**Kick-off: CNC router engraving machine for sign shops**

Dealers want a machine for small sign shops that cut and engrave acrylic, PVC, MDF and thin aluminium. Owners service it themselves, so wearing parts should be ordinary catalogue parts. We plan 300 a year. It is a middle-priced product: cost matters, but a sloppy cut loses the customer.

Targets:
- Travel 1210 mm across, 1300 mm along and 145 mm vertically. Blocks 100 mm high must pass under the tool.
- Spindle: the 1.5 kW, 24,000 rpm water-cooled unit that dealers already stock, 80 mm across.
- Speed 6 m/min across and along, 3 m/min vertically, against a cutting force of 200 N.
- A cut outline true within 0.3 mm over 1200 mm.
- A spread load of 150 kg on the table. Customers' M6 clamps must hold work anywhere on it.
- Table 650 to 850 mm above the floor. Floors may be out by 10 mm.
- At most 2.0 m wide and 2.2 m deep over everything that moves.
- 380 kg without the control cabinet, so that a small tail lift can unload it.
- Supply 220 V, 50 Hz, 3 kW.
- Closing gaps to ISO 13854, for fingers and for hands.
- Fine dust, chips and some spilt water all day. Guides and drives must survive that.
- With the power off, the tool must not sink into the work.

The control cabinet is a separate unit and will be built round the drives you choose. The machine's own leads and hoses end at connectors on its side.

We are a general machine builder with sawing, sheet-metal work, welding, painting and machining, though our machining centres don't take a whole machine frame. Castings, extrusions, plastics, rubber, electronics and motion parts can all be bought from outside suppliers.

# The design

**What the brief asks of the structure**

The worst cut is 200 N sideways at the tool, with the tool low and the head at one end of its travel. Each axis must also start its own mass. The bed carries 1500 N of work besides the moving parts. Dust rules out open drives.

**Design decisions**

1. **The work stays still and the gantry moves.** A moving table needs its own length plus its travel: 1300 + 1300 = 2600 mm, against 2200 allowed. A fixed table of 1320 x 1665 with a gantry along it needs 1929 mm, from the nose to the cable arm at the rear end of travel.

2. **One screw under the middle drives both sides.** Two side screws need two motors kept in step, or a belt that joins them. One screw at an edge gives the cut a lever of about 556 + 605 = 1161 mm. In the middle the lever is 605 mm, so the guides resist 200 N x 0.605 m = 121 N m. A rack with a 30 mm pinion moves π x 30 / 200 = 0.47 mm per motor step, so it would need a reducer. A screw of 10 mm lead moves 0.05 mm.

3. **A flat tie passes through the bed.** The nut pulls a steel tube, 100 x 40 x 3, that joins both uprights. Its 100 mm side lies along the travel. As a simple beam 1336 mm long it bends 0.05 mm under 200 N; on edge it would bend 0.21 mm.

4. **The bed bridges the slot that the tie needs.** The table frame rests on the nose at the front and on a riser at the rear, so its 50 x 100 x 4 side tubes span 1490 mm. With the head at one end, one tube carries about 600 N of the gantry's 1000 N and bends by 600 x 1490³ / (48 x 210,000 x 1.44 x 10⁶) = 0.14 mm. Posts in between would block the tie. I accept this sag.

5. **Long guides must forgive a welded frame.** Profile rails need milled seats, and the frame doesn't fit our machines. I use supported 25 mm round rails, set straight in a jig and bedded in 3 mm of steel-filled epoxy. Each side has three open ball blocks. The screw's end plates shift 1.25 mm each way on their screws, so the nut centres them before they are tightened.

6. **The uprights lean back to balance the head.** The cutter hangs 212 mm in front of the beam's face. The lean puts it between the first and last Y block, which are 265 mm apart. The uprights are hollow, so cables climb inside. At 300 of each hand a year, sand-cast A356 gives the lean, ribs and bosses in one piece; back, rim and top are then milled.

7. **The beam shelters its own drive.** A 6063 extrusion, 1570 long and 184 high, has rail faces, a recess for the nut and two lips round the bellows. Its 20 mm rails are 112 mm apart. With the cutter at its lowest, 287 mm below their middle, a cut of 200 N along the bed puts 200 x 343 / 112 = 610 N on the lower pair of blocks.

8. **The head is short, so it gets preloaded guides.** Here the plates can be milled. Two 15 mm profile rails with four blocks guide the slide. The head sits on two dowels 90 mm apart, the lower in a round hole and the upper in an upright slot. Two round holes would fight over any error in pitch.

9. **Steppers turn the screws directly.**

| Axis | Screw | Thrust at full speed | Needed at 1 m/s² |
|---|---|---|---|
| Y | 25 x 10 | 1100 N | 580 N |
| X | 25 x 10 | 1100 N | 490 N |
| Z | 16 x 4 | 900 N | 440 N |

   - Y thrust is 2π x 2 N m / 10 mm = 1257 N, less 12% for losses.
   - Y need is 200 N plus 380 kg x 1 m/s², before friction. Gantry and head are 102 kg; the turning screw and rotor act like 280 kg more.
   - The long screws turn at 600 rpm. The X screw may turn at up to 15.1 x 10⁷ x 22 / 1583² = 1330 rpm, four fifths of its whirling speed.
   - Paired angular-contact bearings take the thrust at the motor end.

10. **Ends of travel.** Y meets rubber buffers, and steel stops 5 mm behind them. X and Z stall against hard polyurethane, which saves room but leaves no steel stop. An inductive switch homes each axis, and the Y switch also limits the rear end.

11. **The table clamps anywhere and sheds dust.** Eight extruded planks give M6 T-slots every 55 mm. That is about 4000 m a year, enough to justify two dies: one for the six inner planks and one for the lipped edge planks. Rubber cords seal the joints above the Y screw. Pleated bellows cover the guides.

12. **Water enters below electricity.** Hose unions sit 150 mm below the sockets in the left skirt. Leads and hoses for the head run through a chain under the table, the tie, the left upright, the beam and a second chain to the head. A hand pump oils both long screws' nuts.

**How each family is made**

- Frame: S235 tube and flat bar, sawn, and a few laser-cut plates, all welded in a jig. Legs, braces and most cross tubes have 3 mm walls, side sills and posts 2 mm. The feet are hollow, of 5 mm plate between 10 mm ends that carry the levelling lugs. Most threads are tapped after welding, so they lie true.
- Covers: mostly 1.5 mm DC01, laser-cut and bent. Fascia, rear panel and the three plain skirts are 6061 to save weight, bent to 6 mm inside so that they don't crack. The rounded nose corners are vacuum-formed ABS, since 600 a year won't pay for a press tool.
- Plates, housings and slider: 6061, milled, with bearing seats bored.
- Table and beam: extruded, sawn and drilled.
- Bought: guides, screws, bearings, couplings, motors, spindle, chains, bellows, switches and pump.

**Order of assembly**

1. Weld, tap, paint and level the frame.
2. Lay the lower chain and slide in the tie.
3. Bed the Y rails; fit saddles and uprights.
4. Fit the Y screw, let the nut centre its plates, then add the motor.
5. Dowel and bolt on the beam; fit X rails, screw and carriage.
6. Build the head on the carriage.
7. Fit the upper chain, leads, hoses and bellows, then clamp the spindle.
8. Cover the head, gantry and nose, lay the planks, fit the skirts, home the axes and cut a sample.

For service, skirts, planks and hood come off with screws. Two holes in each motor housing reach the coupling. Wearing parts are catalogue types, except that the ball screws' ends and the bellows are made to size; a source of spares for these has to be settled.

**Check against the brief**

| Target | Verdict |
|---|---|
| Travel | Met: 1210 x 1300 x 145 mm in use, from 1220 x 1315 x 155 mm between buffers. The switches trip about 5 mm before their buffers, on Y at both ends, and 5 mm more on each axis keeps clear of buffers and switches |
| 100 mm blocks | Met: 143 mm under a cutter that stands out 22 mm |
| Stocked spindle | Met: 80 mm clamp |
| Speed against 200 N | Met by calculation, at 1 m/s² |
| 0.3 mm over 1200 mm | Not shown: C7 screws alone may use 0.2 mm. At 200 N the tie adds 0.05 mm and a 6 mm cutter, 22 mm out, 200 x 22³ / (3 x 210,000 x 64) = 0.05 mm, so nothing is left for beam, uprights and guides. Their give has to be worked out, and finer screws or a control that corrects measured lead error chosen, before a sample is tested |
| 150 kg on the table | Met: side tubes sag about 0.14 mm with the table's own weight, and the cross tubes under the planks about 0.14 mm more |
| M6 clamps | Met: slots every 55 mm |
| Table height | Met: 750 mm |
| Uneven floor | Met: 12 mm of adjustment |
| Width, depth | Met: 1.78 m and 1.93 m |
| 380 kg | Not shown: about 375 kg by estimate, a margin that the tubes' rolling tolerance can use up. The first machine must be weighed, and lightened if it is over. Another millimetre of wall on legs, sills, posts, braces and cross tubes would add 35 kg, solid feet 7 kg, outriggers 50 mm wide instead of 30 mm 2 kg, and steel in place of the 6061 covers 14 kg: 433 kg in all. Some 40 m of leads and filled hoses, not counted here, weigh about 3 kg, so the Z brake must stay within the 2 kg that are left, and the fence must be a load of its own |
| Supply | Met: spindle 1.5 kW, drives 0.6 kW; of the 3 kW, 0.9 is left for losses, 24 V supply and water pump |
| ISO 13854 | Missed: the tie leaves 25 mm for a finger at legs and riser, but not 100 mm for a hand; 10 mm at the front screw plate, deep under the table; 5 mm at the saddles' ends, behind the bellows; 15 mm between collet nut and table; 44 mm between collet nut and uprights; about 4 mm where the head's bottom plate passes over the uprights. A fence must keep hands out of all these gaps, with a gate that stays locked until axes and spindle are without power and the cutter has run down; its distance has to be worked out, and setting a tool inside needs a slow hold-to-run control for the axes alone |
| Dust and water | To be tested |
| Tool stays up | Missed if the power fails during a plunge, else to be tested: 85 N x 4 mm / 2π = 0.054 N m, or about 0.045 after the screw's losses, against an estimated 0.085 of motor detent and bearing drag. Detent holds only a motor at rest, and the drag alone is about 0.02, so the Z motor needs a power-off brake, under a taller hood, and the way of its two wires through the well-filled chains has to be worked out; at 50 mm/s the tool sinks 1 mm in each 0.02 s before the brake grips, so that delay must be tested |
| Cost | Not costed |

Two more points are open. The motors have no encoders, so a lost step goes unseen until the next homing; the drives need encoders or another way to detect it. The lower Z buffer lets a cutter that stands out 22 mm reach 7 mm below the table top, so that short bits can cut through; only the operator's Z zero protects the table, so the control needs a lower limit set from the measured cutter.

The model below has no cure yet for the two misses above, the fence and the Z brake; hold its release until it has.

design.py (build123d, millimetres) builds the pieces and their assembly, and ends with product, the parts list, where each made piece names the folder of its shop programs. Its other words: bodies: what moves as one, the first standing still; joins: how the copies of a body hold; joints: a tree, each at 0 in the pose drawn; stops: copies that meet at the end of a range; couples: gears, screws, belts and cables; cables: drawn only; order: each copy with the way it comes from, and how far; show: about six seconds of the product at work; slings: cloth or cord fast to two bodies; carries: the load of its use; yearly: how many are made in a year; spec: the ratings, loads, sizes and flows of such a product; drives: what moves each axis; tools: tool points with their payload; unit: two parts of one bought reducer or screw; tolerances: datums, sizes and fits that matter, by piece. Part 1 of 4:

FILE: design.py
"""Moving-gantry CNC sign router: 1210 x 1300 x 145 of travel, 1.5 kW water-cooled spindle.

x runs along the fascia, y back from the table's front edge, z up from the floor.
The control cabinet is a unit of its own; the machine's leads end at the sockets in the left skirt.
"""
from functools import cache
from itertools import pairwise
from math import cos, radians, sin, tan
from typing import NamedTuple

from build123d import *


UP, DOWN, RIGHT, LEFT, BACK, FRONT = (0, 0, 1), (0, 0, -1), (1, 0, 0), (-1, 0, 0), (0, 1, 0), (0, -1, 0)
SIDES = (1, -1)  # right, then left
STANDING = (Align.CENTER, Align.CENTER, Align.MIN)
HANGING = (Align.CENTER, Align.CENTER, Align.MAX)

# ---------------------------------------------------------------- screw standards
PITCH = {3: 0.5, 4: 0.7, 5: 0.8, 6: 1, 8: 1.25, 10: 1.5, 16: 2}
CLEARANCE = {3: 3.4, 4: 4.5, 5: 5.5, 6: 6.6, 8: 9, 10: 11}
COUNTERBORE = {4: 8, 5: 9.5, 6: 11, 8: 14, 10: 17.5}
CAP_HEAD = {3: (5.5, 2.5), 4: (7, 3), 5: (8.5, 4), 6: (10, 5), 8: (13, 6), 10: (16, 8)}  # head, key
BUTTON_KEY = {3: 2, 4: 2.5, 5: 3}
CAP, BUTTON, SUNK = "ISO4762", "ISO7380", "ISO10642"
DOWEL_D, DOWEL_L, DOWEL_TIGHT = 8, 20, 0.03  # an m6 pin is pressed into a hole that is reamed so much under
LEAD_IN, COUNTERSINK = 0.5, 9  # the countersink takes ISO 10642 M4
FLOAT_HOLE, FLOAT_WASHER = 7.5, (5.3, 15, 2)  # an M5 under a DIN 7349 washer lets its plate shift 1.25 each way

# ---------------------------------------------------------------- table
BED_W, BED_L, TABLE_Z = 1320, 1665, 750
EDGE_X = BED_W / 2
PLANKS, PLANK_T = 8, 20
PLANK_W = BED_W / PLANKS
SLOT_PITCH = PLANK_W / 3
SLOT_MOUTH, SLOT_WIDE, SLOT_FLOOR = 8, 14.5, 3.5  # T-slot for M6 nuts
DECK_Z = TABLE_Z - PLANK_T
PLANK_XS = [(k + 0.5) * PLANK_W - EDGE_X for k in range(PLANKS)]
TRIM_W, TRIM_T = 25, 5
PLANK_GAP, SEAL_D, SEAL_GROOVE = 0.4, 3, (1, 4)  # a cord, squeezed by a fifth, keeps dust and liquid from falling between the planks
DRIP_LIP = (2, 6)  # under the table's edge, it holds the bellows in

# ---------------------------------------------------------------- welded frame; tubes are width, height, wall
LEG, SILL, POST = (100, 80, 3), (80, 60, 2), (80, 80, 2)
CROSS, SIDE_TUBE, BEARER, BRACE = (80, 60, 3), (50, 100, 4), (60, 40, 3), (40, 40, 3)  # tapped M4
WAIST, DRIVE_BEARER, RISER = (80, 60, 4), (60, 40, 5), (30, 50, 5)  # tapped M5 for the Y drive
PAD_D, PAD_T, PAD_STUD, PAD_LUG = 70, 6, 52, (45, 50, 25)
FOOT_H, FOOT_FLARE, FOOT_TOE = 40, 30, 10
FOOT_T, FOOT_END = 5, 10  # plate of the hollow foot, and its ends, which carry the levelling lug
CAP_T, CAP_INSET = 3, 2
BASE_L = 1505
LEG_X, LEG_Z = EDGE_X - LEG[0] / 2, PAD_T + FOOT_H
FRONT_Y, REAR_Y = -LEG[1] / 2, BASE_L - LEG[1] / 2
CROSS_L, SILL_L = BED_W - 2 * LEG[0], BASE_L - LEG[1]
SILL_X, POST_Y = EDGE_X - SILL[0] / 2, SILL_L / 2
BASE_LOW, BASE_TOP, NOSE_TOP = 105, 550, TABLE_Z - TRIM_T
LOW_Z, WAIST_Z, HEAD_TUBE_Z = BASE_LOW + SILL[1] / 2, BASE_TOP - SILL[1] / 2, NOSE_TOP - SILL[1] / 2
BAY_L, BAY_H, BAY_Z = (SILL_L - POST[1]) / 2, BASE_TOP - BASE_LOW - 2 * SILL[1], (BASE_LOW + BASE_TOP) / 2
BAY_YS = (BAY_L / 2, SILL_L - BAY_L / 2)
SIDE_X, Y_RAIL_Z = 522, DECK_Z - SIDE_TUBE[1] / 2  # under the edge plank's inner slot
SIDE_FACE, SIDE_LOW = SIDE_X + SIDE_TUBE[0] / 2, DECK_Z - SIDE_TUBE[1]
SEAT_W, SEAT_T = 60, 6
# The Y rails are held straight, level and at the gantry's gauge by a setting jig while steel-filled epoxy cures under their whole length
BEDDING_T, BEDDING_SHOULDER = 3, 2
SEAT_X = SIDE_FACE + SEAT_T + BEDDING_T
BEARER_L, BEARER_Z = 2 * SIDE_X - SIDE_TUBE[0], DECK_Z - BEARER[1] / 2
BEARER_YS = [40 + 358.75 * k for k in range(5)] + [BED_L - BEARER[0] / 2]
RISER_L, RISER_Y, RISER_Z = 1260, BASE_L - RISER[0] / 2, BASE_TOP + RISER[1] / 2
PACKER = (35, 20, SIDE_LOW - BASE_TOP - RISER[1])
OUTRIGGER, OUTRIGGER_YS = (82, 30, 15), [BED_L / 2 + 390 * k for k in range(-2, 3)]  # they carry the edge planks
TAIL_W, LUG_T = EDGE_X - SIDE_FACE + SIDE_TUBE[0] - 1, 5

# ---------------------------------------------------------------- nose and skirts
SHEET = 1.5
COVER_W, COVER_EDGE_R, COVER_GAP, KNEE_R, BELLY_R = 285, 20, 0.5, 60, 600
COVER_T, COVER_DRAFT = 3, 4  # what is left of a 4 mm sheet, and the slope of the sides
NOSE_Y, NOSE_LOW = -LEG[1], 100
NOSE_OUT, NOSE_KNEE, NOSE_BELLY, NOSE_CHIN = 75, 672, 495, 24
COVER_X = EDGE_X - COVER_W / 2
FASCIA_W, FASCIA_SETBACK, FASCIA_R = BED_W - 2 * COVER_W - 2, 8, 6
STRAP_ZS, STRAP_W, STRAP_T, STRAP_TAB = (300, 620), 30, 3, 24
COVER_LUG, SKIRT_LUG = (60, 40, 10), (35, 30)
SKIRT_X, SKIRT_GAP, SKIRT_RETURN, SKIRT_SCREW_IN, SKIRT_SCREW_UP = EDGE_X - 6, 2, 14, 22, 115
REAR_PANEL = (1300, 435)
SHELF_Z, SHELF_LIP, SHELF_TOP, TROUGH_W = 618, 14, 648, 31
SOCKET_Z, SOCKET_D, SOCKET_L = 400, 20, 14
UNION_Z, UNION_D, UNION_L = 250, 12, 14  # water stays below the sockets
HOSE_D, WATER_BORE, BARB_D, BARB_L, HOSE_THREAD = 8, 4, 6, 7, 6  # the 8 x 5 hose goes over a barb, and a nut squeezes it there
SOCKET_YS, UNION_YS = [250 + 50 * k for k in range(5)], (150, 200)
SOCKET_POLES = {"Motor socket": 4, "Spindle socket": 5, "Switch socket": 6}  # no plug fits a socket of another voltage
RELIEF_L, RELIEF_D, RELIEF_H, GRIP_D, GRIP_L, GRIP_H = 300, 55, 56, 16, 8, 25  # bracket and M16 glands behind the sockets
TERMINAL_LIP, TERMINAL_SCREWS = 15, (260, 8.5)  # apart, and up from the bracket's edge
GROMMET_X, GROMMET_Z, TAG_T, WASHER_T = -200, 480, 1, 0.5
TOOTHED = {4: (4.3, 8, WASHER_T), 6: (6.4, 11, 0.7)}  # DIN 6797 A
STUD_M, STUD_L, STUD_FLANGE, STUD_NUT, MAIN_LUG_T = 6, 16, (7.5, 0.8), (10, 5.2), 1.5  # the machine's earth terminal


# ---------------------------------------------------------------- guides and drives
class Guide(NamedTuple):
    """A supported round rail with its open ball bushing block."""
    shaft: float
    centre: float
    base: float
    foot: float
    bolts: float
    height: float
    block: tuple
    holes: float


class Drive(NamedTuple):
    """A ball screw with its nut, bearings, coupling and motor. Heights count from the screw's shoulder."""
    d: float
    lead: float
    nut: tuple  # body, length, flange, flange thickness, flats, bolt circle
    thrust: tuple  # bore, outside, width, inner ring
    idler: tuple
    seat: float  # depth of the thrust bearings in the plate, which centres the housing
    passage: float
    locknut: tuple
    shaft: float
    coupling: tuple  # outside, length, set screw
    motor: float
    frame: float
    housing: float
    spigot: float
    motor_holes: float
    foot_holes: float

    @property
    def stack(self):
        return 2 * self.thrust[2]

    @property
    def joint(self):
        return self.stack + self.locknut[1] + 2 + self.coupling[1] / 2

    @property
    def face(self):
        return self.seat + self.housing


SBR25 = Guide(25, 33, 55, 6, 35, 60, (65, 60, 47), 40)
SBR20 = Guide(20, 27, 45, 5, 30, 50, (50, 48, 39), 35)
LONG = Drive(d=25, lead=10, nut=(40, 85, 62, 12, 48, 51), thrust=(17, 35, 10, 22.8), idler=(17, 35, 10, 22.8), seat=3, passage=30,
             locknut=(28, 13), shaft=14, coupling=(40, 50, 5), motor=86, frame=86, housing=90, spigot=73, motor_holes=69.6, foot_holes=42)  # NEMA 34
SHORT = Drive(d=16, lead=4, nut=(28, 40, 48, 10, 40, 38), thrust=(12, 28, 8, 17.1), idler=(10, 26, 8, 15.1), seat=10, passage=24,
              locknut=(22, 8), shaft=8, coupling=(25, 30, 4), motor=56.4, frame=60, housing=52, spigot=38.1, motor_holes=47.14, foot_holes=30)  # NEMA 23
X_MOTOR_L, Y_MOTOR_L, Z_MOTOR_L, MOTOR_FLANGE, MOTOR_LEAD = 80, 98, 76, 8, 14
SHAFT_FLAT, BEARING_SHIM, BLOCK_THREAD, KEY_HOLE = 1, 0.5, 12, 9
MOTOR_PLUG_D, MOTOR_PLUG_UP, MOTOR_PLUG_L, MOTOR_SOCKET_H = 12, 22, 30, 10  # M12 connector
OIL_PORT, NIPPLE_L = -22.5, 6  # the port lies between two of the flange's holes
PLATE = 15
NUT_BLOCK, NUT_HEIGHT, NUT_HOLES = (70, 58, 40), 32, (54, 24)
BUFFER_L, BIG_BUFFER_D, SMALL_BUFFER_D = 15, 25, 15  # X and Z have no steel stops: their motors stall against hard polyurethane
FINGER_GAP, BUFFER_GIVE = 25, 5  # once a Y buffer has given so much, steel stops hold the tie a finger's width (ISO 13854) off legs and riser
FRONT_BUFFER_L, REAR_BUFFER_L = FINGER_GAP + BUFFER_GIVE - PLATE, FINGER_GAP + BUFFER_GIVE
HARD_STOP, HARD_STOP_X, HARD_STOP_ROOT = (20, 30), 85, 40
# The nut is run up to each end plate of the Y screw and centres it; the thrust plate is bedded in epoxy, square to the screw, before it is tightened.
DRIVE_PLATE_W, DRIVE_BED = 124, (24, 1.5)
STOP_BLOCK, STOP_HEIGHT = (40, 16, 32), 22
SWITCH, SWITCH_HOLES, SWITCH_TAIL, SWITCH_SPOT = (30.5, 18, 10), 12, 10, 12  # TL-W5MC1: it senses 5 mm up from a spot on its top, ahead of the screws
SWITCH_FREE = 5  # the switch is unshielded: steel keeps so far from its sides
SWITCH_GAP, FLAG_PAST, FLAG_W, Y_FLAG_L, X_FLAG_L, Z_FLAG_L = 2.5, 5, 14, 55, 43, 27  # at the buffer a flag's tip is FLAG_PAST beyond the spot
Y_MOTOR_GUARD_W, GUARD_T = 130, 3

# ---------------------------------------------------------------- gantry
UPRIGHT_Y, UPRIGHT_Z, UPRIGHT_T, LID_T, LID_R = 620, 555, 115, 12, 10
SADDLE, NECK = (330, 80, 12), (150, 80, 40)  # the saddle runs behind the bellows, and only its neck passes between them
SADDLE_X, SADDLE_Y, SADDLE_Z = SEAT_X + SBR25.height, UPRIGHT_Y + 150, 670
UPRIGHT_X = SADDLE_X + SADDLE[2] + NECK[2]
NECK_HOLES, NECK_DOWEL_L = (120, 40), 60
Y_RAIL_L, Y_RAIL_HOLES = 1645, [-795] + [-645 + 200 * k for k in range(8)]
Y_BLOCK_REACH = (SADDLE[0] - SBR25.block[0]) / 2
Y_BLOCK_YS = [SADDLE_Y + y for y in (Y_BLOCK_REACH - SBR25.block[0] - 5, Y_BLOCK_REACH, -Y_BLOCK_REACH)]  # two under the beam's weight, one in front
TIE, TIE_Y, TIE_Z = (100, 40, 3), UPRIGHT_Y + 55, 578
TIE_PLATE, NUT_PAD = (145, 46, 10), (90, 70, 15)
TIE_TOP, TIE_LOW = TIE_Z + TIE[1] / 2, TIE_Z - TIE[1] / 2
TIE_PORT, TIE_PORT_Y, TIE_PORT_Z, TIE_INLET_X, TIE_INLET_D = (42, 26), TIE_Y + 2, TIE_Z + 3, -560, 60
Y_SCREW_Z = TIE_TOP + NUT_PAD[2] + NUT_HEIGHT
BEAM_L, BEAM_H, BEAM_D, BEAM_LIP, BEAM_WALL = 1570, 184, 70, 62, 6
BEAM_Y, BEAM_Z = UPRIGHT_Y + 280, 1030  # the face that carries the rails
BEAM_LOW, BEAM_TOP, BEAM_END = BEAM_Z - BEAM_H / 2, BEAM_Z + BEAM_H / 2, BEAM_L / 2
BEAM_FACE_T, BEAM_BACK_T, RECESS_D, RECESS_H, RECESS_T = 9, 5, 12, 64, 7
BEAM_FOOT_T, RAIL_EDGE = 12, 2  # the foot is tapped for the uprights; each X rail is pushed against an edge
BEAM_BOLT_X, BEAM_BOLT_YS, DRIVER_HOLE = 26, (BEAM_Y + 18, BEAM_Y + 48), 11
SEAT_FLANGE, SEAT_SLOT = 12, (64, 20, 79)  # the upright's flange is milled underneath for the heads of the beam's screws
PORT_Y, PORT_Z = 15, 57  # screw ports of the extrusion
RISER_HOLE_X, RISER_HOLE_Y, RISER_HOLE_D = 738, BEAM_Y + 42, 32
BEAM_OUTLET_X, BEAM_OUTLET_Z, BEAM_OUTLET_D = -110, 1000, 60
UPRIGHT_H = BEAM_LOW - UPRIGHT_Z
SEAT_SLOT_AT = (sum(BEAM_BOLT_YS) / 2 - UPRIGHT_Y, UPRIGHT_H - SEAT_FLANGE - SEAT_SLOT[1] / 2)
UPRIGHT_OUTLINE = [(0, 0, 15), (145, 0, 15), (150, 70, 15), (265, 90, 25), (265, 280, 40), (355, 335, 20),
                   (355, UPRIGHT_H), (252, UPRIGHT_H), (0, 160, 80)]  # back, up, corner radius
UPRIGHT_WALL, UPRIGHT_FLOOR, UPRIGHT_FLANGE, UPRIGHT_RIBS, RIB_H = 7, 10, 14, (187, 290), 35
LID_BOSSES = [((16, 110), 180), ((131, 55), 0), ((249, 215), 0), ((76, 210), 135), ((186, 314), 135)]  # place, way to the wall
CAST_STOCK, CAST_DRAFT = 4, 1.5
CAST_RIM = UPRIGHT_T + CAST_STOCK
X_RAIL_L, X_RAIL_HOLES, X_RAIL_UP = 1540, [-675 + 150 * k for k in range(10)], 56
CARRIAGE = (164, 164, 20)
CARRIAGE_Y = BEAM_Y - SBR20.height
HEAD_BACK = CARRIAGE_Y - CARRIAGE[2]
X_SCREW_Y = CARRIAGE_Y + NUT_HEIGHT
END_PLATE_W = 145
END_PLATE_Y = HEAD_BACK + END_PLATE_W / 2
MOTOR_COVER_L, MOTOR_COVER_R = 192, 30
X_REACH, STRIKER_X, STRIKER_UP, STRIKER_D, STRIKER_L = 610, 70, 22, 12, 70
BOARD, BOARD_HOLES, BOARD_Y, BOARD_Z, BOARD_LIFT = (80, 50, 1.6), (70, 40), UPRIGHT_Y + 180, UPRIGHT_Z + 238, 5
BOARD_PLUGS = {"cabinet": (18, -13), "Y": (5, 13), "Z": (-10, 13), "X": (-25, 13)}
PUMP_X, PUMP_Z, PUMP_HOLES, OIL_INLET_X, OIL_INLET_Z = -737, BEAM_LOW + 36, 80, -655, 975  # the knob stays 100 from the tow arm
LEAD_HOLE, SWITCH_LEAD_HOLE, TIE_LEAD_XS = 16, 8.5, (-300, 75)  # for single leads and oil lines

# ---------------------------------------------------------------- head
HEAD_X, HEAD_W = 350, 160
HEAD_FRONT, Z_SCREW_Y, BACK_T = HEAD_BACK - 70, HEAD_BACK - 38, 12
HEAD_LOW, HOOD_LOW, HOOD_TOP, HOOD_D, HOOD_R = 905, 1235, 1382, 162, 6
HEAD_FLOOR = HEAD_LOW + PLATE
HEAD_DOWEL_PITCH, HEAD_DOWEL_SLOT = 90, (DOWEL_D + 2, DOWEL_D + 0.04)  # the slot lies along the line of the two dowels
HEAD_SLOT_UP, HEAD_SLOT_BAND = BEAM_Z + (HEAD_DOWEL_PITCH - HEAD_FLOOR - HOOD_LOW) / 2, 0.02  # from the back plate's middle; each flank, plus or minus
VENT_Y, VENT_Z, VENT_D = 90, 73, 60
Z_RAIL, Z_RAIL_X, Z_RAIL_SUNK, Z_RAIL_HOLES = (310, 15, 15), 59, 1, range(-125, 116, 60)  # HGR15, in a groove of the back plate
Z_RAIL_SINK, Z_GROOVE_W = (7.5, 5.3), Z_RAIL[1] + 0.04
Z_BLOCK, Z_GUIDE_H, Z_BLOCK_HOLES, Z_BLOCK_THREAD = (61.4, 34, 23.7), 28, 26, 5  # HGH15CA
Z_RAIL_Y = HEAD_BACK - BACK_T + Z_RAIL_SUNK
Z_DROP, Z_RISE, Z_LANE = 45, 110, 32  # the lanes between screw and rails carry buffers and switch
LOWER_BUFFER_L, LOWER_BUFFER_X, LOWER_BUFFER_Y = 20, HEAD_X + 27, Z_SCREW_Y + 9  # under the slider's boss
SLIDER, SLIDER_FRONT, SLIDER_Z = (156, 65, 65), HEAD_FRONT - 12, HEAD_FLOOR + LOWER_BUFFER_L + Z_DROP
SLIDER_TOP = SLIDER_Z + SLIDER[2]
SLIDER_FACES = (SLIDER_FRONT - Z_SCREW_Y, Z_RAIL_Y - Z_GUIDE_H - Z_SCREW_Y)  # for the clamp and for the blocks, from the screw
APRON_T, APRON_H = 10, 45  # it carries the clamp down past the bottom plate
BOSS_W, EAR_W, EAR_T, EAR_H, SCREW_WAY = 82, 37, 18, 60, 20  # the ears rise behind the bellows to the upper blocks
Z_BLOCK_ZS = (SLIDER_Z + 21, SLIDER_Z + 101)
SPINDLE_D, SPINDLE_Y, SPINDLE_Z = 80, SLIDER_FRONT - 60, 860
JACKET_L, SPINDLE_CAP_L, NOSE_D, NOSE_L = 160, 25, 56, 14
SHAFT_END, CHUCK_THREAD, CHUCK_THREAD_L, CHUCK_NUT_L, SHAFT_FLATS = -44, 22, 14, 18, (21, 10)  # ER16, and flats for a 21 spanner
CUTTER_D, CUTTER_L, CUTTER_OUT, FLUTE_L = 6, 50, 22, 17  # on the lower buffer the nut is 15 above the table, so that a short bit cuts through
CLAMP_H, CLAMP_D, CLAMP_LUG, CLAMP_SLIT = 50, 100, (60, 60), 2
CLAMP_W, CLAMP_Z, CLAMP_HOLES = 150, 960, (134, 34)
SPINDLE_PLUG, PLUG_H, HOSE_TAILS, HOSE_TAIL_H = (0, 5), 40, ((-25, -25), (25, -25)), 15
GLAND_D, GLAND_L, GLAND_BORE, GLAND_H, CONDUIT_D = 32, 22, 26, 14, 26
LOOP_X, LOOP_Y, DROP_X, DROP_Y = HEAD_X - 45, HEAD_BACK + 18, HEAD_X + 50, HEAD_BACK + 42

# ---------------------------------------------------------------- drag chains
CHAIN_W, CHAIN_H, CHAIN_R, CHAIN_PITCH, CHAIN_SPARE = 60, 25, 55, 36, 10
CHAIN_RISE, CHAIN_END_T, CHAIN_SPACER, CHAIN_HOLES = 2 * CHAIN_R + CHAIN_H, 10, (20, 50, 25), 30
CHAIN_TONGUE, CHAIN_TOW = 30, 20  # from the end pivots to the fixed and the moving screws
CHAIN_DROP = CHAIN_SPACER[2] + CHAIN_END_T + 1 + CHAIN_RISE
TRAY_T, TRAY_W, TRAY_H = 2, 80, 25
ARM_X, ARM_Z, ARM_W, ARM_L, ARM_T = HEAD_X - 18, BEAM_TOP + 5, 110, 224, 6
Y_CHAIN_X, Y_CHAIN_Z = -440, TIE_LOW - CHAIN_DROP
Y_CHAIN_FIXED, Y_CHAIN_MOVING = POST_Y + CHAIN_TONGUE, TIE_Y + 25
X_CHAIN_Y, X_CHAIN_Z = BEAM_Y + BEAM_D + TRAY_W / 2, ARM_Z - CHAIN_DROP
X_CHAIN_FIXED = 40
X_CHAIN_MOVING = HEAD_X + X_CHAIN_FIXED
BRACE_TOP, TRAY_L = Y_CHAIN_Z - TRAY_T, 780

# ---------------------------------------------------------------- bellows
PLEAT_T, BELLOWS_FRAME_T, FOLD_SHUT = 1.5, 1.5, 2.5  # a fold closes to 2.5, and opens to twice its depth less 8
Y_PLEAT, X_PLEAT, CLIP_FOLDS = 25, 24, 6
Y_BELLOWS_H, Y_BELLOWS_Z, Y_BELLOWS_X, Y_BELLOWS_HOLES = 122, 667, EDGE_X - 3, 36
X_BELLOWS_H, X_BELLOWS_Y, X_BELLOWS_HOLES = 166, BEAM_Y - BEAM_LIP, 110
Z_BELLOWS_W, Z_UPPER_PLEAT, Z_LOWER_PLEAT = 154, 10, 19

Y_RANGE = (PLATE + FRONT_BUFFER_L - (TIE_Y - TIE[0] / 2), BASE_L - RISER[0] - REAR_BUFFER_L - (TIE_Y + TIE[0] / 2))
X_RANGE = (-X_REACH - HEAD_X, X_REACH - HEAD_X)
Z_RANGE = (-Z_DROP, Z_RISE)


# ================================================================ layout
def at(x, y, z, up=UP, along=None):
    """A place whose z points along up, and whose x along the other."""
    return Location(Plane((x, y, z), x_dir=along, z_dir=up))


def on(way, points):
    return [at(*point, way) for point in points]


def grid(places, dx, dy, z=0):
    """The corners of a rectangle, or the ends of a line, about each place."""
    return [p * Pos(x, y, z) for p in places for x in sorted({-dx / 2, dx / 2}) for y in sorted({-dy / 2, dy / 2})]


def shifted(places, x=0, y=0, z=0):
    return [p * Pos(x, y, z) for p in places]


def flange_holes(places, drive):
    """DIN 69051 ball nut flange."""
    r = drive.nut[5] / 2
    return [p * Pos(r * cos(radians(a)), r * sin(radians(a))) for p in places for a in (-45, 0, 45, 135, 180, 225)]


def both_sides(x, y, z):
    """A place at each side of the bed, facing outward, its x pointing back."""
    return [at(s * x, y, z, (s, 0, 0), BACK) for s in SIDES]


def set_screw_places(places, drive, length):
    return [p * at(0, drive.shaft / 2 - SHAFT_FLAT + length, drive.joint + s * drive.coupling[1] / 3, BACK) for p in places for s in (-1, 1)]


Y_PLATE_Y = BASE_L + DRIVE_BED[1]
Y_DRIVE = at(0, Y_PLATE_Y + PLATE - LONG.seat, Y_SCREW_Z, BACK, RIGHT)
X_DRIVE = at(-BEAM_END - PLATE + LONG.seat, X_SCREW_Y, BEAM_Z, LEFT, FRONT)
Z_DRIVE = Pos(HEAD_X, Z_SCREW_Y, HOOD_LOW + PLATE - SHORT.seat)
LONG_DRIVES = [Y_DRIVE, X_DRIVE]
MOTORS = [*shifted(LONG_DRIVES, z=LONG.face), Z_DRIVE * Pos(0, 0, SHORT.face) * Rot(0, 0, -90)]
IDLER_FLOAT = 1
Y_SPAN = Y_PLATE_Y - LONG.seat + IDLER_FLOAT
X_SPAN = BEAM_L + PLATE - LONG.seat + IDLER_FLOAT
Z_SPAN = HOOD_LOW - HEAD_LOW - SHORT.seat + IDLER_FLOAT
LONG_IDLERS = [Y_DRIVE * Pos(0, 0, -Y_SPAN - LONG.idler[2]), X_DRIVE * Pos(0, 0, -X_SPAN - LONG.idler[2])]
LONG_THRUSTS = [p * Pos(0, 0, k * LONG.thrust[2]) for p in LONG_DRIVES for k in (0, 1)]
Z_IDLER = Z_DRIVE * Pos(0, 0, -Z_SPAN - SHORT.idler[2])
Z_THRUSTS = [Z_DRIVE * Pos(0, 0, k * SHORT.thrust[2]) for k in (0, 1)]
X_NUT = HEAD_X + 8  # brings the flange and its oil port between the guide blocks
LONG_NUTS = [at(0, TIE_Y - NUT_BLOCK[2] / 2, Y_SCREW_Z, FRONT, RIGHT), at(X_NUT - NUT_BLOCK[2] / 2, X_SCREW_Y, BEAM_Z, LEFT, UP)]
Z_NUT = Pos(HEAD_X, Z_SCREW_Y, SLIDER_TOP)
Y_RAILS = both_sides(SEAT_X, BED_L / 2, Y_RAIL_Z)
Y_BLOCKS = [rail * Pos(y - BED_L / 2, 0) for rail in Y_RAILS for y in Y_BLOCK_YS]
X_RAILS = [at(0, BEAM_Y, BEAM_Z + s * X_RAIL_UP, FRONT, RIGHT) for s in SIDES]
X_BLOCKS = [rail * Pos(HEAD_X + s * X_RAIL_UP, 0) for rail in X_RAILS for s in SIDES]
Z_RAILS = [at(HEAD_X + s * Z_RAIL_X, Z_RAIL_Y, (HEAD_FLOOR + HOOD_LOW) / 2, FRONT, UP) for s in SIDES]
Z_BLOCKS = [at(HEAD_X + s * Z_RAIL_X, Z_RAIL_Y, z, FRONT, UP) for z in Z_BLOCK_ZS for s in SIDES]
SADDLES = [at(s * SADDLE_X, SADDLE_Y, SADDLE_Z, (s, 0, 0), (0, s, 0)) for s in SIDES]
NECK_FACES = both_sides(UPRIGHT_X, SADDLE_Y, Y_RAIL_Z)
CARRIAGE_FACE = at(HEAD_X, HEAD_BACK, BEAM_Z, FRONT, RIGHT)
SPINDLE = Pos(HEAD_X, SPINDLE_Y, SPINDLE_Z)
X_STOP = X_REACH + STRIKER_X + STRIKER_D / 2 + BUFFER_L + STOP_BLOCK[0] / 2
STOPS = [*[at(s * X_STOP, BEAM_Y + RECESS_D, BEAM_Z + STRIKER_UP, FRONT, (-s, 0, 0)) for s in SIDES],
         at(HEAD_X + Z_LANE, HEAD_BACK - BACK_T, SLIDER_TOP + Z_RISE + BUFFER_L + STOP_BLOCK[0] / 2, FRONT, DOWN)]
Y_SWITCH_X, Y_SWITCH_Y, X_FLAG_X = -250, TIE_Y + 15, HEAD_X - 51
X_SWITCH_X = X_FLAG_X + X_RANGE[0] - X_FLAG_L + FLAG_PAST - SWITCH_SPOT
Z_SWITCH_X = HEAD_X - Z_RAIL_X + Z_BLOCK[1] / 2 + SWITCH_FREE + SWITCH[1] / 2
Z_SWITCH_Z = SLIDER_TOP + Z_RISE + Z_FLAG_L - FLAG_PAST + SWITCH_SPOT
Z_SWITCH_LEAD = (HEAD_X - 35, HEAD_BACK - 21)
SWITCHES = [at(Y_SWITCH_X, Y_SWITCH_Y, TIE_TOP, UP, RIGHT), at(X_SWITCH_X, BEAM_Y + RECESS_D, BEAM_Z - STRIKER_UP, FRONT, RIGHT),
            at(Z_SWITCH_X, HEAD_BACK - BACK_T, Z_SWITCH_Z, FRONT, DOWN)]
Y_FLAGS = [at(Y_SWITCH_X + SWITCH_SPOT, Y_SWITCH_Y + y + s * (FLAG_PAST - Y_FLAG_L), DECK_Z - BEARER[1], DOWN, (0, s, 0))
           for y, s in zip(Y_RANGE, SIDES)]  # home in front, limit at the rear
X_FLAG = at(X_FLAG_X, CARRIAGE_Y, BEAM_Z - STRIKER_UP, BACK, LEFT)
Z_FLAG = at(HEAD_X - Z_LANE, Z_SCREW_Y, SLIDER_TOP, UP, BACK)
CHAINS = [at(Y_CHAIN_X, Y_CHAIN_FIXED, Y_CHAIN_Z, UP, BACK), Pos(X_CHAIN_FIXED, X_CHAIN_Y, X_CHAIN_Z)]
CHAIN_ENDS = [chain * Pos(run - CHAIN_TOW, 0, CHAIN_DROP - CHAIN_SPACER[2])
              for chain, run in zip(CHAINS, (Y_CHAIN_MOVING - Y_CHAIN_FIXED, X_CHAIN_MOVING - X_CHAIN_FIXED))]
BOARD_SEAT = at(-UPRIGHT_X - UPRIGHT_FLOOR, BOARD_Y, BOARD_Z, LEFT, FRONT)
PUMP = at(PUMP_X, BEAM_Y + BEAM_D, PUMP_Z, BACK, LEFT)
SKIRT_LUGS = [at(s * (SKIRT_X - SHEET), y + e * (BAY_L / 2 - SKIRT_SCREW_IN), BAY_Z + u * SKIRT_SCREW_UP, (s, 0, 0), (0, e, 0))
              for s in SIDES for y in BAY_YS for e in (-1, 1) for u in (-1, 1)]
COVER_LUGS = [at(s * (CROSS_L - COVER_LUG[0]) / 2, NOSE_Y, z, BACK, (s, 0, 0)) for s in SIDES for z in STRAP_ZS]
SOCKETS = on(LEFT, [(-SKIRT_X, y, SOCKET_Z) for y in SOCKET_YS])
RELIEF = at(SHEET - SKIRT_X, SOCKET_YS[2] + 20, SOCKET_Z, RIGHT, BACK)
GRIPS = on(RIGHT, [(SHEET - SKIRT_X + RELIEF_D, y, SOCKET_Z) for y in SOCKET_YS])
UNIONS = on(LEFT, [(-SKIRT_X, y, UNION_Z) for y in UNION_YS])
UNION_ENDS = [Pos(0, 0, UNION_L), at(0, 0, -UNION_L, DOWN)]
SPINDLE_TAILS = [Pos(*tail, SPINDLE_CAP_L + HOSE_TAIL_H) for tail in HOSE_TAILS]
GLANDS = [Pos(LOOP_X, LOOP_Y, HOOD_TOP), at(DROP_X, DROP_Y, HOOD_LOW, DOWN)]
# Each earth wire has a tag and a screw of its own, on a spot that is masked from the coat; the toothed washer lies between metal and tag.
EARTH_SPOTS = [at(Y_CHAIN_X + 80, POST_Y, BRACE_TOP, UP, FRONT), at(-UPRIGHT_X - UPRIGHT_FLOOR, TIE_PORT_Y + 40, TIE_PORT_Z + 65, LEFT, DOWN),
               at(HEAD_X - 38, SPINDLE_Y + 42, CLAMP_Z + CLAMP_H, UP, LEFT),
               RELIEF * Pos(RELIEF_L / 2 - 30, 8, RELIEF_D), at(Y_CHAIN_X + 130, POST_Y, BRACE_TOP, UP, FRONT),
               at(-UPRIGHT_X - UPRIGHT_FLOOR, SADDLE_Y, Y_RAIL_Z - 20, LEFT, UP)]  # frame, gantry, spindle clamp, socket skirt, frame, gantry
EARTH_TAGS = shifted(EARTH_SPOTS, z=WASHER_T)
EARTH_STUD = at(-EDGE_X, POST_Y, SOCKET_Z, LEFT, DOWN)
MAIN_LUG = EARTH_STUD * Pos(0, 0, STUD_FLANGE[1] + STUD_NUT[1])
BEAM_BOLTS = [(s * (RISER_HOLE_X + e * BEAM_BOLT_X), y) for s in SIDES for e in SIDES for y in BEAM_BOLT_YS]


class Bellows(NamedTuple):
    """A pleated cover: z from its fixed end to its moving end, y inward from the crests."""
    places: list
    length: float
    width: float
    pleat: float
    folds: int
    holes: float
    screws: tuple  # how far inward the screws of the fixed and of the moving frame lie

    def ends(self, moving):
        turn = Pos(0, self.screws[1], self.length) * Rot(0, 180, 0) if moving else Pos(0, self.screws[0])
        return grid([p * turn for p in self.places], self.holes, 0)


def folds_in(room):
    """How many folds pack into the room that is left at the end of the travel."""
    return int((room - 2 * BELLOWS_FRAME_T) / FOLD_SHUT)


Y_FRAME_SCREWS, X_FRAME_SCREWS = (Y_BELLOWS_X - LEG_X, -5), (12, -3.5)
Y_FOLDS = folds_in(SADDLE_Y - NECK[0] / 2 + Y_RANGE[0] - BUFFER_GIVE)
X_FOLDS = folds_in(BEAM_END - X_REACH - CARRIAGE[0] / 2 - BUFFER_GIVE)
BELLOWS = {
    "Y front bellows": Bellows([at(s * Y_BELLOWS_X, 0, Y_BELLOWS_Z, BACK, (0, 0, -s)) for s in SIDES],
                               SADDLE_Y - NECK[0] / 2, Y_BELLOWS_H, Y_PLEAT, Y_FOLDS, Y_BELLOWS_HOLES, Y_FRAME_SCREWS),
    "Y rear bellows": Bellows([at(s * Y_BELLOWS_X, BED_L, Y_BELLOWS_Z, FRONT, (0, 0, s)) for s in SIDES],
                              BED_L - SADDLE_Y - NECK[0] / 2, Y_BELLOWS_H, Y_PLEAT, Y_FOLDS, Y_BELLOWS_HOLES, Y_FRAME_SCREWS),
    "X left bellows": Bellows([at(-BEAM_END, X_BELLOWS_Y, BEAM_Z, RIGHT, DOWN)],
                              BEAM_END + HEAD_X - CARRIAGE[0] / 2, X_BELLOWS_H, X_PLEAT, X_FOLDS, X_BELLOWS_HOLES, X_FRAME_SCREWS),
    "X right bellows": Bellows([at(BEAM_END, X_BELLOWS_Y, BEAM_Z, LEFT, UP)],
                               BEAM_END - HEAD_X - CARRIAGE[0] / 2, X_BELLOWS_H, X_PLEAT, X_FOLDS, X_BELLOWS_HOLES, X_FRAME_SCREWS),
    "Z upper bellows": Bellows([at(HEAD_X, HEAD_FRONT, HOOD_LOW, DOWN, LEFT)],
                               HOOD_LOW - SLIDER_TOP, Z_BELLOWS_W, Z_UPPER_PLEAT, 20, 2 * Z_LANE, (15, -5)),
    "Z lower bellows": Bellows([Pos(HEAD_X, HEAD_FRONT, HEAD_FLOOR)],
                               SLIDER_Z - HEAD_FLOOR, Z_BELLOWS_W, Z_LOWER_PLEAT, folds_in(LOWER_BUFFER_L), 2 * Z_LANE, (22, 22)),
}


class Screws(NamedTuple):
    """A set of like screws. Each face lies in the joint and looks toward the head; grip is what the screw clamps."""
    standard: str
    m: int
    length: float
    grip: float
    faces: list


def frame_screws(axis, moving):
    return Screws(BUTTON, 3, 8, BELLOWS_FRAME_T, [p for name, b in BELLOWS.items() if name[0] == axis for p in b.ends(moving)])


SCREWS = {
    "Plank screw": Screws(CAP, 4, 10, SLOT_FLOOR, on(UP, [(x + s * SLOT_PITCH, y, DECK_Z) for x in PLANK_XS[1:-1] for s in SIDES for y in BEARER_YS]
                                                     + [(s * (PLANK_XS[-1] - x), y, DECK_Z) for s in SIDES for x in (0, SLOT_PITCH) for y in OUTRIGGER_YS])),
    "Trim screw": Screws(SUNK, 4, 10, TRIM_T, on(UP, [(x, -TRIM_W / 2, NOSE_TOP) for x in range(-510, 511, 340)])),
    "Fascia screw": Screws(BUTTON, 4, 8, SHEET, [at(x, FRONT_Y, z, way) for z, way in ((NOSE_TOP, UP), (BASE_LOW, DOWN)) for x in (-320, 0, 320)]),
    "Corner screw": Screws(CAP, 5, 16, COVER_LUG[2], grid(shifted(COVER_LUGS, -8), 24, 0)),
    "Skirt screw": Screws(BUTTON, 5, 8, SHEET, SKIRT_LUGS),
    "Rear panel screw": Screws(BUTTON, 4, 8, SHEET, on(BACK, [(s * LEG_X, BASE_L, BAY_Z + z) for s in SIDES for z in (-180, 0, 180)] + [(0, BASE_L, LOW_Z)])),
    "Shelf screw": Screws(BUTTON, 4, 6, SHEET, [p for k in range(-2, 3) for p in both_sides(SIDE_FACE, BED_L / 2 + 375 * k, SHELF_TOP - 7)]),
    "Y tray screw": Screws(BUTTON, 4, 8, TRAY_T, [Pos(Y_CHAIN_X, REAR_Y, BRACE_TOP)]),
    "Chain screw": Screws(BUTTON, 4, 12, 4, grid(shifted(CHAINS, -CHAIN_TONGUE), 0, CHAIN_HOLES)),
    "Y tow screw": Screws(CAP, 5, 35, CHAIN_SPACER[2] + TIE[2], grid(CHAIN_ENDS[:1], 0, CHAIN_HOLES)),
    "X tow screw": Screws(CAP, 5, 40, CHAIN_SPACER[2] + ARM_T, grid(CHAIN_ENDS[1:], 0, CHAIN_HOLES)),
    "Guard screw": Screws(BUTTON, 4, 8, GUARD_T, grid([at(0, BED_L, BEARER_Z + 5, BACK, RIGHT)], 90, 0)),
    "Terminal cover screw": Screws(BUTTON, 4, 6, SHEET, grid([RELIEF * Pos(0, TERMINAL_SCREWS[1] - RELIEF_H / 2)], TERMINAL_SCREWS[0], 0, RELIEF_D)),
    "Y rail screw": Screws(CAP, 6, 20, SBR25.foot + BEDDING_T, grid([r * Pos(x, 0) for r in Y_RAILS for x in Y_RAIL_HOLES], 0, SBR25.bolts, -BEDDING_T)),
    "Saddle screw": Screws(CAP, 6, 14, SADDLE[2] - 6.5, grid(Y_BLOCKS, SBR25.holes, SBR25.holes, SBR25.height)),
    "Upright screw": Screws(CAP, 8, 60, UPRIGHT_FLOOR + NECK[2], grid(NECK_FACES, *NECK_HOLES, -NECK[2])),
    "Tie screw": Screws(CAP, 8, 20, UPRIGHT_FLOOR, [p for y in (-29, 33, 66) for p in both_sides(UPRIGHT_X, TIE_Y + y, TIE_PORT_Z)]),
    "Lid screw": Screws(CAP, 4, 16, LID_T - 4.5, [p for (y, z), _ in LID_BOSSES for p in both_sides(UPRIGHT_X + UPRIGHT_T, UPRIGHT_Y + y, UPRIGHT_Z + z)]),
    "Y drive plate screw": Screws(CAP, 5, 25, FLOAT_WASHER[2] + PLATE + DRIVE_BED[1], on(BACK, [(x, BASE_L, z) for x in (-50, -20, 20, 50) for z in (RISER_Z, BEARER_Z)])),
    "Y idler plate screw": Screws(CAP, 5, 25, FLOAT_WASHER[2] + PLATE, grid([at(0, 0, WAIST_Z, BACK, RIGHT)], 70, 30)),
    "Y nut block screw": Screws(CAP, 6, 25, NUT_PAD[2], grid([at(0, TIE_Y, TIE_TOP + NUT_PAD[2], DOWN, RIGHT)], *NUT_HOLES)),
    "X nut block screw": Screws(CAP, 6, 25, CARRIAGE[2] - 6.5, grid([at(X_NUT, CARRIAGE_Y, BEAM_Z, FRONT, UP)], *NUT_HOLES)),
    "Flange screw": Screws(CAP, 6, 22, LONG.nut[3], flange_holes(LONG_NUTS, LONG)),
    "Housing screw": Screws(CAP, 6, 60, 48, grid(LONG_DRIVES, LONG.foot_holes, LONG.foot_holes, LONG.seat)),
    "Motor screw": Screws(CAP, 6, 20, MOTOR_FLANGE, grid(LONG_DRIVES, LONG.motor_holes, LONG.motor_holes, LONG.face)),
    "Beam screw": Screws(CAP, 8, 25, SEAT_FLANGE, on(DOWN, [(x, y, BEAM_LOW) for x, y in BEAM_BOLTS])),
    "End screw": Screws(CAP, 10, 25, 7, [p for s in SIDES for p in both_sides(BEAM_END, BEAM_Y + PORT_Y, BEAM_Z + s * PORT_Z)]),
    "X rail screw": Screws(CAP, 5, 14, SBR20.foot, grid([r * Pos(x, 0) for r in X_RAILS for x in X_RAIL_HOLES], 0, SBR20.bolts)),
    "Carriage screw": Screws(CAP, 6, 22, CARRIAGE[2] - 6.5, grid(X_BLOCKS, SBR20.holes, SBR20.holes, SBR20.height)),
    "Stop screw": Screws(CAP, 5, 40, STOP_BLOCK[2], grid(shifted(STOPS, -6), 14, 0)),
    "Switch screw": Screws(BUTTON, 3, 16, SWITCH[2], grid(SWITCHES, 0, SWITCH_HOLES)),
    "Flag screw": Screws(BUTTON, 3, 8, SHEET, grid([Y_FLAGS[0], X_FLAG], 8, 0) + grid([Z_FLAG], 0, 7) + grid(Y_FLAGS[1:], 8, 0)),
    "Motor cover screw": Screws(BUTTON, 4, 8, SHEET, grid([Pos(-BEAM_END - PLATE / 2, END_PLATE_Y, BEAM_TOP - SHEET)], 0, 100)
                                + [at(-BEAM_END - PLATE / 2, END_PLATE_Y + s * (END_PLATE_W / 2 - SHEET), BEAM_Z + z, (0, s, 0)) for s in SIDES for z in (-70, 70)]),
    "X tray screw": Screws(BUTTON, 5, 10, TRAY_T, on(BACK, [(x, BEAM_Y + BEAM_D, X_CHAIN_Z + 40) for x in range(40, 701, 220)])),
    "Pump screw": Screws(CAP, 5, 12, 4, grid([PUMP], PUMP_HOLES, 0)),
    "Board screw": Screws(CAP, 3, 12, BOARD_LIFT + BOARD[2], grid([BOARD_SEAT], *BOARD_HOLES)),
    "Back plate screw": Screws(CAP, 6, 20, BACK_T - Z_RAIL_SUNK - 6.2, grid([CARRIAGE_FACE], 2 * X_RAIL_UP, 2 * X_RAIL_UP)),
    "Head plate screw": Screws(CAP, 5, 20, PLATE - 5.5, [at(HEAD_X + x, HEAD_BACK - BACK_T / 2, z, way)
                                                         for z, way in ((HEAD_FLOOR, DOWN), (HOOD_LOW, UP)) for x in (-70, -40, 40, 70)]),
    "Z rail screw": Screws(CAP, 4, 20, Z_RAIL[2] - Z_RAIL_SINK[1], [r * Pos(x, 0) for r in Z_RAILS for x in Z_RAIL_HOLES]),
    "Z block screw": Screws(CAP, 4, 16, 11.5, grid(Z_BLOCKS, Z_BLOCK_HOLES, Z_BLOCK_HOLES, Z_GUIDE_H)),
    "Z flange screw": Screws(CAP, 5, 20, SHORT.nut[3], flange_holes([Z_NUT], SHORT)),
    "Z housing screw": Screws(CAP, 4, 35, 26, grid([Z_DRIVE], SHORT.foot_holes, SHORT.foot_holes, SHORT.seat)),
    "Z motor screw": Screws(CAP, 4, 16, MOTOR_FLANGE, grid([Z_DRIVE], SHORT.motor_holes, SHORT.motor_holes, SHORT.face)),
    "Clamp screw": Screws(CAP, 6, 25, PLATE, grid([at(HEAD_X, SLIDER_FRONT, CLAMP_Z + CLAMP_H / 2, FRONT, RIGHT)], *CLAMP_HOLES)),
    "Pinch screw": Screws(CAP, 6, 45, (CLAMP_LUG[1] + CLAMP_SLIT) / 2, grid([at(HEAD_X + 51, SPINDLE_Y + CLAMP_SLIT / 2, CLAMP_Z + CLAMP_H / 2, FRONT, RIGHT)], 0, 28)),
    "Head side screw": Screws(BUTTON, 4, 8, SHEET, [at(HEAD_X + s * HEAD_W / 2, y, z, (s, 0, 0)) for s in SIDES for y, z in
                                                    [(HEAD_FRONT + 12, HEAD_LOW + PLATE / 2), *[(HEAD_BACK - BACK_T / 2, HEAD_FLOOR + 35 + 120 * k) for k in range(3)]]]),
    "Hood screw": Screws(BUTTON, 4, 8, SHEET, grid([at(HEAD_X + s * HEAD_W / 2, HEAD_FRONT + HOOD_D / 2, HOOD_LOW + PLATE / 2, (s, 0, 0), BACK) for s in SIDES], 134, 0)),
    "Tow arm screw": Screws(CAP, 5, 16, ARM_T, grid([at(ARM_X, HEAD_BACK, ARM_Z + 36, BACK, RIGHT)], 80, 0)),
    "Earth screw": Screws(BUTTON, 4, 8, TAG_T + WASHER_T, EARTH_SPOTS),
    **{f"{axis} bellows screw": frame_screws(axis, moving=False) for axis in "YXZ"},
    **{f"{axis} bellows tow screw": frame_screws(axis, moving=True) for axis in "YXZ"},
}

FEET = [at(s * LEG_X, y, PAD_T, UP, (s, 0, 0)) for y in (FRONT_Y, REAR_Y) for s in SIDES]
PADS = [Pos(s * (CROSS_L + PAD_LUG[0]) / 2, y, PAD_T) for y in (PAD_LUG[1] / 2, SILL_L - PAD_LUG[1] / 2) for s in SIDES]
PLACES = {
    # frame
    "Foot": FEET,
    "Levelling lug": PADS,
    "Levelling pad": PADS,
    "Levelling nut": shifted(PADS, z=PAD_LUG[2]),
    "Front leg": [Pos(s * LEG_X, FRONT_Y, (LEG_Z + NOSE_TOP - CAP_T) / 2) for s in SIDES],
    "Rear leg": [Pos(s * LEG_X, REAR_Y, (LEG_Z + BASE_TOP - CAP_T) / 2) for s in SIDES],
    "Leg cap": [Pos(s * LEG_X, y, z - CAP_T) for y, z in ((FRONT_Y, NOSE_TOP), (REAR_Y, BASE_TOP)) for s in SIDES],
    "Side sill": [Pos(s * SILL_X, POST_Y, z) for z in (LOW_Z, WAIST_Z) for s in SIDES],
    "Post": [Pos(s * SILL_X, POST_Y, BAY_Z) for s in SIDES],
    "Front sill": [Pos(0, FRONT_Y, LOW_Z)],
    "Rear sill": [Pos(0, REAR_Y, LOW_Z)],
    "Waist tube": [Pos(0, FRONT_Y, WAIST_Z)],
    "Nose tube": [Pos(0, FRONT_Y, HEAD_TUBE_Z)],
    "Middle brace": [Pos(0, POST_Y, BRACE_TOP - BRACE[1] / 2)],
    "Rear brace": [Pos(0, REAR_Y, BRACE_TOP - BRACE[1] / 2)],
    "Riser": [Pos(0, RISER_Y, RISER_Z)],
    "Riser cap": both_sides(RISER_L / 2, RISER_Y, RISER_Z),
    "Packer": [Pos(s * SIDE_X, RISER_Y, SIDE_LOW - PACKER[2] / 2) for s in SIDES],
    "Right side tube": [Pos(SIDE_X, BED_L / 2, Y_RAIL_Z)],
    "Left side tube": [Pos(-SIDE_X, BED_L / 2, Y_RAIL_Z)],
    "Rail seat": shifted(Y_RAILS, z=-BEDDING_T - SEAT_T / 2),
    "Outrigger": [at(s * (SIDE_FACE + OUTRIGGER[0] / 2), y, DECK_Z - OUTRIGGER[2] / 2, UP, (s, 0, 0)) for s in SIDES for y in OUTRIGGER_YS],
    "Front hard stop": [Pos(s * HARD_STOP_X, (FINGER_GAP - HARD_STOP_ROOT) / 2, BASE_TOP + HARD_STOP[1] / 2) for s in SIDES],
    "Rear hard stop": [Pos(s * HARD_STOP_X, BASE_L - RISER[0] - FINGER_GAP / 2, RISER_Z) for s in SIDES],
    "Front bearer": [Pos(0, BEARER_YS[0], BEARER_Z)],
    "Bearer": [Pos(0, y, BEARER_Z) for y in BEARER_YS[1:4]],
    "Drive bearer": [Pos(0, BEARER_YS[4], BEARER_Z)],
    "Rear bearer": [Pos(0, BEARER_YS[5], BEARER_Z)],
    "Tail plate": [at(s * (EDGE_X - TAIL_W / 2), BED_L, Y_BELLOWS_Z, BACK, (s, 0, 0)) for s in SIDES],
    "Skirt lug": SKIRT_LUGS,
    "Corner lug": COVER_LUGS,
    # table and cladding
    "Table plank": [Pos(x, BED_L / 2, DECK_Z) for x in PLANK_XS[1:-1]],
    "Edge plank": [at(s * PLANK_XS[-1], BED_L / 2, DECK_Z, UP, (s, 0, 0)) for s in SIDES],
    "Plank seal": [Pos(x + PLANK_W / 2, BED_L / 2, DECK_Z + PLANK_T / 2) for x in PLANK_XS[:-1]],
    "Table trim": [Pos(0, -TRIM_W / 2, TABLE_Z - TRIM_T / 2)],
    "Fascia": [Pos(0, NOSE_Y, BASE_LOW)],
    "Edge strip": [Pos(0, NOSE_Y - 5, BASE_LOW - SHEET)],
    "Corner cover": [Pos(s * COVER_X, NOSE_Y, NOSE_LOW) for s in SIDES],
    "Corner strap": [at(s * COVER_X, NOSE_Y, z, FRONT, (s, 0, 0)) for s in SIDES for z in STRAP_ZS],
    "Skirt": [Pos(SKIRT_X, y, BAY_Z) for y in BAY_YS] + [at(-SKIRT_X, BAY_YS[1], BAY_Z, UP, LEFT)],
    "Socket skirt": [at(-SKIRT_X, BAY_YS[0], BAY_Z, UP, LEFT)],
    "Rear panel": [at(0, BASE_L, BAY_Z, BACK, LEFT)],
    "Bellows shelf": [at(s * SIDE_FACE, BED_L / 2, SHELF_Z, UP, (s, 0, 0)) for s in SIDES],
    "Y motor guard": [Pos(0, BED_L, Y_SCREW_Z)],
    "Relief bracket": [RELIEF],
    "Terminal cover": [RELIEF],
    "Cable gland": GRIPS,
    "Cable gland nut": shifted(GRIPS, z=-TRAY_T),

    "Motor socket": [SOCKETS[k] for k in (0, 4, 3)],  # Y, X, Z
    "Switch socket": SOCKETS[1:2],
    "Spindle socket": SOCKETS[2:3],
    "Socket nut": shifted(SOCKETS, z=-SHEET),
    "Water union": UNIONS,
    "Union nut": shifted(UNIONS, z=-SHEET),
    "Hose nut": [union * p for p in UNION_ENDS for union in UNIONS] + [SPINDLE * Pos(0, 0, JACKET_L) * p for p in SPINDLE_TAILS],
    "Grommet": [at(GROMMET_X, BASE_L, GROMMET_Z, BACK)],
    # the two long drives: Y, then X
    "Y drive plate": [Y_DRIVE * Pos(0, 0, LONG.seat)],
    "Y idler plate": [at(0, PLATE, Y_SCREW_Z, BACK, RIGHT)],
    "Drive plate bedding": [at(0, BASE_L, z, BACK, RIGHT) for z in (RISER_Z, BEARER_Z)],
    "Plate washer": [p for name in ("Y drive plate screw", "Y idler plate screw") for p in shifted(SCREWS[name].faces, z=SCREWS[name].grip - FLOAT_WASHER[2])],
    "Y ball screw": [Y_DRIVE],
    "X ball screw": [X_DRIVE],
    "Y ball nut": LONG_NUTS[:1],
    "X ball nut": LONG_NUTS[1:],
    "Nut block": LONG_NUTS,
    "Thrust bearing inner": LONG_THRUSTS,
    "Thrust bearing outer": LONG_THRUSTS,
    "Idler bearing inner": LONG_IDLERS,
    "Idler bearing outer": LONG_IDLERS,
    "Bearing shim": shifted(LONG_DRIVES, z=LONG.stack),
    "Locknut": shifted(LONG_DRIVES, z=LONG.stack),
    "Drive housing": shifted(LONG_DRIVES, z=LONG.seat),
    "Coupling": shifted(LONG_DRIVES, z=LONG.joint),
    "Set screw": set_screw_places(LONG_DRIVES, LONG, 12),
    "Y motor stator": MOTORS[:1],
    "Y motor rotor": MOTORS[:1],
    "X motor stator": MOTORS[1:2],
    "X motor rotor": MOTORS[1:2],
    # gantry
    "Rail bedding": Y_RAILS,
    "Y rail": Y_RAILS,
    "Y guide block": Y_BLOCKS,
    "Saddle": SADDLES,
    "Saddle neck": shifted(SADDLES, z=SADDLE[2]),
    "Upright dowel": grid(NECK_FACES, NECK_HOLES[0], 0, UPRIGHT_FLOOR - NECK_DOWEL_L),
    "Tie tube": [Pos(0, TIE_Y, TIE_Z)],
    "Tie plate": [at(s * (UPRIGHT_X - TIE_PLATE[2] / 2), UPRIGHT_Y + TIE_PLATE[0] / 2, TIE_Z, RIGHT, BACK) for s in SIDES],
    "Nut pad": [Pos(0, TIE_Y, TIE_TOP + NUT_PAD[2] / 2)],
    "Right upright": [at(UPRIGHT_X, UPRIGHT_Y, UPRIGHT_Z, RIGHT, BACK)],
    "Left upright": [at(-UPRIGHT_X, UPRIGHT_Y, UPRIGHT_Z, LEFT, FRONT)],
    "Right upright lid": [at(UPRIGHT_X + UPRIGHT_T, UPRIGHT_Y, UPRIGHT_Z, RIGHT, BACK)],
    "Left upright lid": [at(-UPRIGHT_X - UPRIGHT_T, UPRIGHT_Y, UPRIGHT_Z, LEFT, FRONT)],
    "Beam": [Pos(0, BEAM_Y, BEAM_Z)],
    "Beam dowel": [Pos(s * RISER_HOLE_X, BEAM_BOLT_YS[0] - 1, BEAM_LOW - DOWEL_L / 2) for s in SIDES],
    "Motor end plate": [at(-BEAM_END - PLATE, END_PLATE_Y, BEAM_Z, LEFT, FRONT)],
    "Idler end plate": [at(BEAM_END, END_PLATE_Y, BEAM_Z, LEFT, FRONT)],
    "Motor cover": [Pos(-BEAM_END, END_PLATE_Y, BEAM_Z)],
    "Motor cover cheek": [at(-BEAM_END, y, BEAM_Z, FRONT, RIGHT) for y in (HEAD_BACK + SHEET, HEAD_BACK + END_PLATE_W)],
    "X rail": X_RAILS,
    "X guide block": X_BLOCKS,
    "Junction board": [BOARD_SEAT * Pos(0, 0, BOARD_LIFT)],
    "Board spacer": SCREWS["Board screw"].faces,
    "Oil pump": [PUMP],
    "Earth tag": EARTH_TAGS,
    "Earth washer": EARTH_SPOTS,
    "Earth nut": [EARTH_SPOTS[3] * Pos(0, 0, -TRAY_T) * Rot(180, 0, 0)],
    "Earth stud": [EARTH_STUD],
    "Main earth lug": [MAIN_LUG],
    "Main earth washer": [MAIN_LUG * Pos(0, 0, MAIN_LUG_T)],
    "Main earth nut": [EARTH_STUD * Pos(0, 0, STUD_FLANGE[1]), MAIN_LUG * Pos(0, 0, MAIN_LUG_T + TOOTHED[STUD_M][2])],
    "Motor plug": [p * at(-drive.motor / 2, 0, length - MOTOR_LEAD, LEFT, DOWN)
                   for p, drive, length in zip(MOTORS, (LONG, LONG, SHORT), (Y_MOTOR_L, X_MOTOR_L, Z_MOTOR_L))],
    "Tie inlet grommet": [at(TIE_INLET_X, TIE_Y, TIE_LOW + TIE[2], DOWN)],
    "Beam outlet grommet": [at(BEAM_OUTLET_X, BEAM_Y + BEAM_D - BEAM_BACK_T, BEAM_OUTLET_Z, BACK)],
    "Tie grommet": [Pos(x, TIE_Y, TIE_TOP - TIE[2]) for x in TIE_LEAD_XS],
    # stops, switches and chains: Y, X, Z
    "Y front buffer": [at(0, PLATE, RISER_Z, BACK)],
    "Y rear buffer": [at(0, BASE_L - RISER[0], RISER_Z, FRONT)],
    "Stop block": STOPS,
    "Buffer": [p * at(STOP_BLOCK[0] / 2, 0, STOP_HEIGHT, RIGHT) for p in STOPS],
    "Z lower buffer": [Pos(LOWER_BUFFER_X, LOWER_BUFFER_Y, HEAD_FLOOR)],
    "Home switch": SWITCHES,
    "Y flag": Y_FLAGS,
    "X flag": [X_FLAG],
    "Z flag": [Z_FLAG],
    "Y chain tray": [CHAINS[0] * Pos(TRAY_L / 2 - 48, 0)],
    "X chain tray": [CHAINS[1] * Pos(TRAY_L / 2 - 60, 0)],
    "Y drag chain": CHAINS[:1],
    "X drag chain": CHAINS[1:],
    "Y chain end": CHAIN_ENDS[:1],
    "X chain end": CHAIN_ENDS[1:],
    "Chain spacer": shifted(CHAIN_ENDS, z=CHAIN_SPACER[2] / 2),
    "Chain nut": [p * Pos(0, 0, -TRAY_T) * Rot(180, 0, 0) for p in SCREWS["Chain screw"].faces[2:]],
    # head
    "Carriage plate": [CARRIAGE_FACE],
    "Striker pin": on(BACK, [(HEAD_X + s * STRIKER_X, HEAD_BACK + 1, BEAM_Z + STRIKER_UP) for s in SIDES]),
    "Head dowel": grid([CARRIAGE_FACE], 0, HEAD_DOWEL_PITCH, -DOWEL_L / 2),
    "Head back plate": [at(HEAD_X, HEAD_BACK, (HEAD_FLOOR + HOOD_LOW) / 2, FRONT, RIGHT)],
    "Head bottom plate": [Pos(HEAD_X, Z_SCREW_Y, HEAD_FLOOR)],
    "Head top plate": [Pos(HEAD_X, Z_SCREW_Y, HOOD_LOW + PLATE)],
    "Head side": [at(x, HEAD_FRONT, HEAD_LOW, RIGHT, BACK) for x in (HEAD_X + HEAD_W / 2, HEAD_X - HEAD_W / 2 - SHEET)],
    "Hood": [Pos(HEAD_X, HEAD_FRONT, HOOD_LOW)],
    "Hood cheek": [at(x, HEAD_FRONT, HOOD_LOW, RIGHT, BACK) for x in (HEAD_X + HEAD_W / 2, HEAD_X - HEAD_W / 2 - SHEET)],
    "Tow arm": [Pos(ARM_X, HEAD_BACK, ARM_Z)],
    "Conduit gland": GLANDS,
    "Gland nut": [GLANDS[0] * Pos(0, 0, -SHEET), GLANDS[1] * Pos(0, 0, -PLATE)],
    "Z rail": Z_RAILS,
    "Z guide block": Z_BLOCKS,
    "Z slider": [Pos(HEAD_X, Z_SCREW_Y, SLIDER_Z)],
    "Z ball screw": [Z_DRIVE],
    "Z ball nut": [Z_NUT],
    "Z thrust bearing inner": Z_THRUSTS,
    "Z thrust bearing outer": Z_THRUSTS,
    "Z idler bearing inner": [Z_IDLER],
    "Z idler bearing outer": [Z_IDLER],
    "Z bearing shim": [Z_DRIVE * Pos(0, 0, SHORT.stack)],
    "Z locknut": [Z_DRIVE * Pos(0, 0, SHORT.stack)],
    "Z drive housing": [Z_DRIVE * Pos(0, 0, SHORT.seat)],
    "Z coupling": [Z_DRIVE * Pos(0, 0, SHORT.joint)],
    "Z set screw": set_screw_places([Z_DRIVE], SHORT, 8),
    "Z motor stator": MOTORS[2:],
    "Z motor rotor": [Z_DRIVE * Pos(0, 0, SHORT.face)],
    # spindle
    "Spindle clamp": [Pos(HEAD_X, SPINDLE_Y, CLAMP_Z)],
    "Spindle jacket": [SPINDLE],
    "Spindle stator": [SPINDLE * Pos(0, 0, 50)],
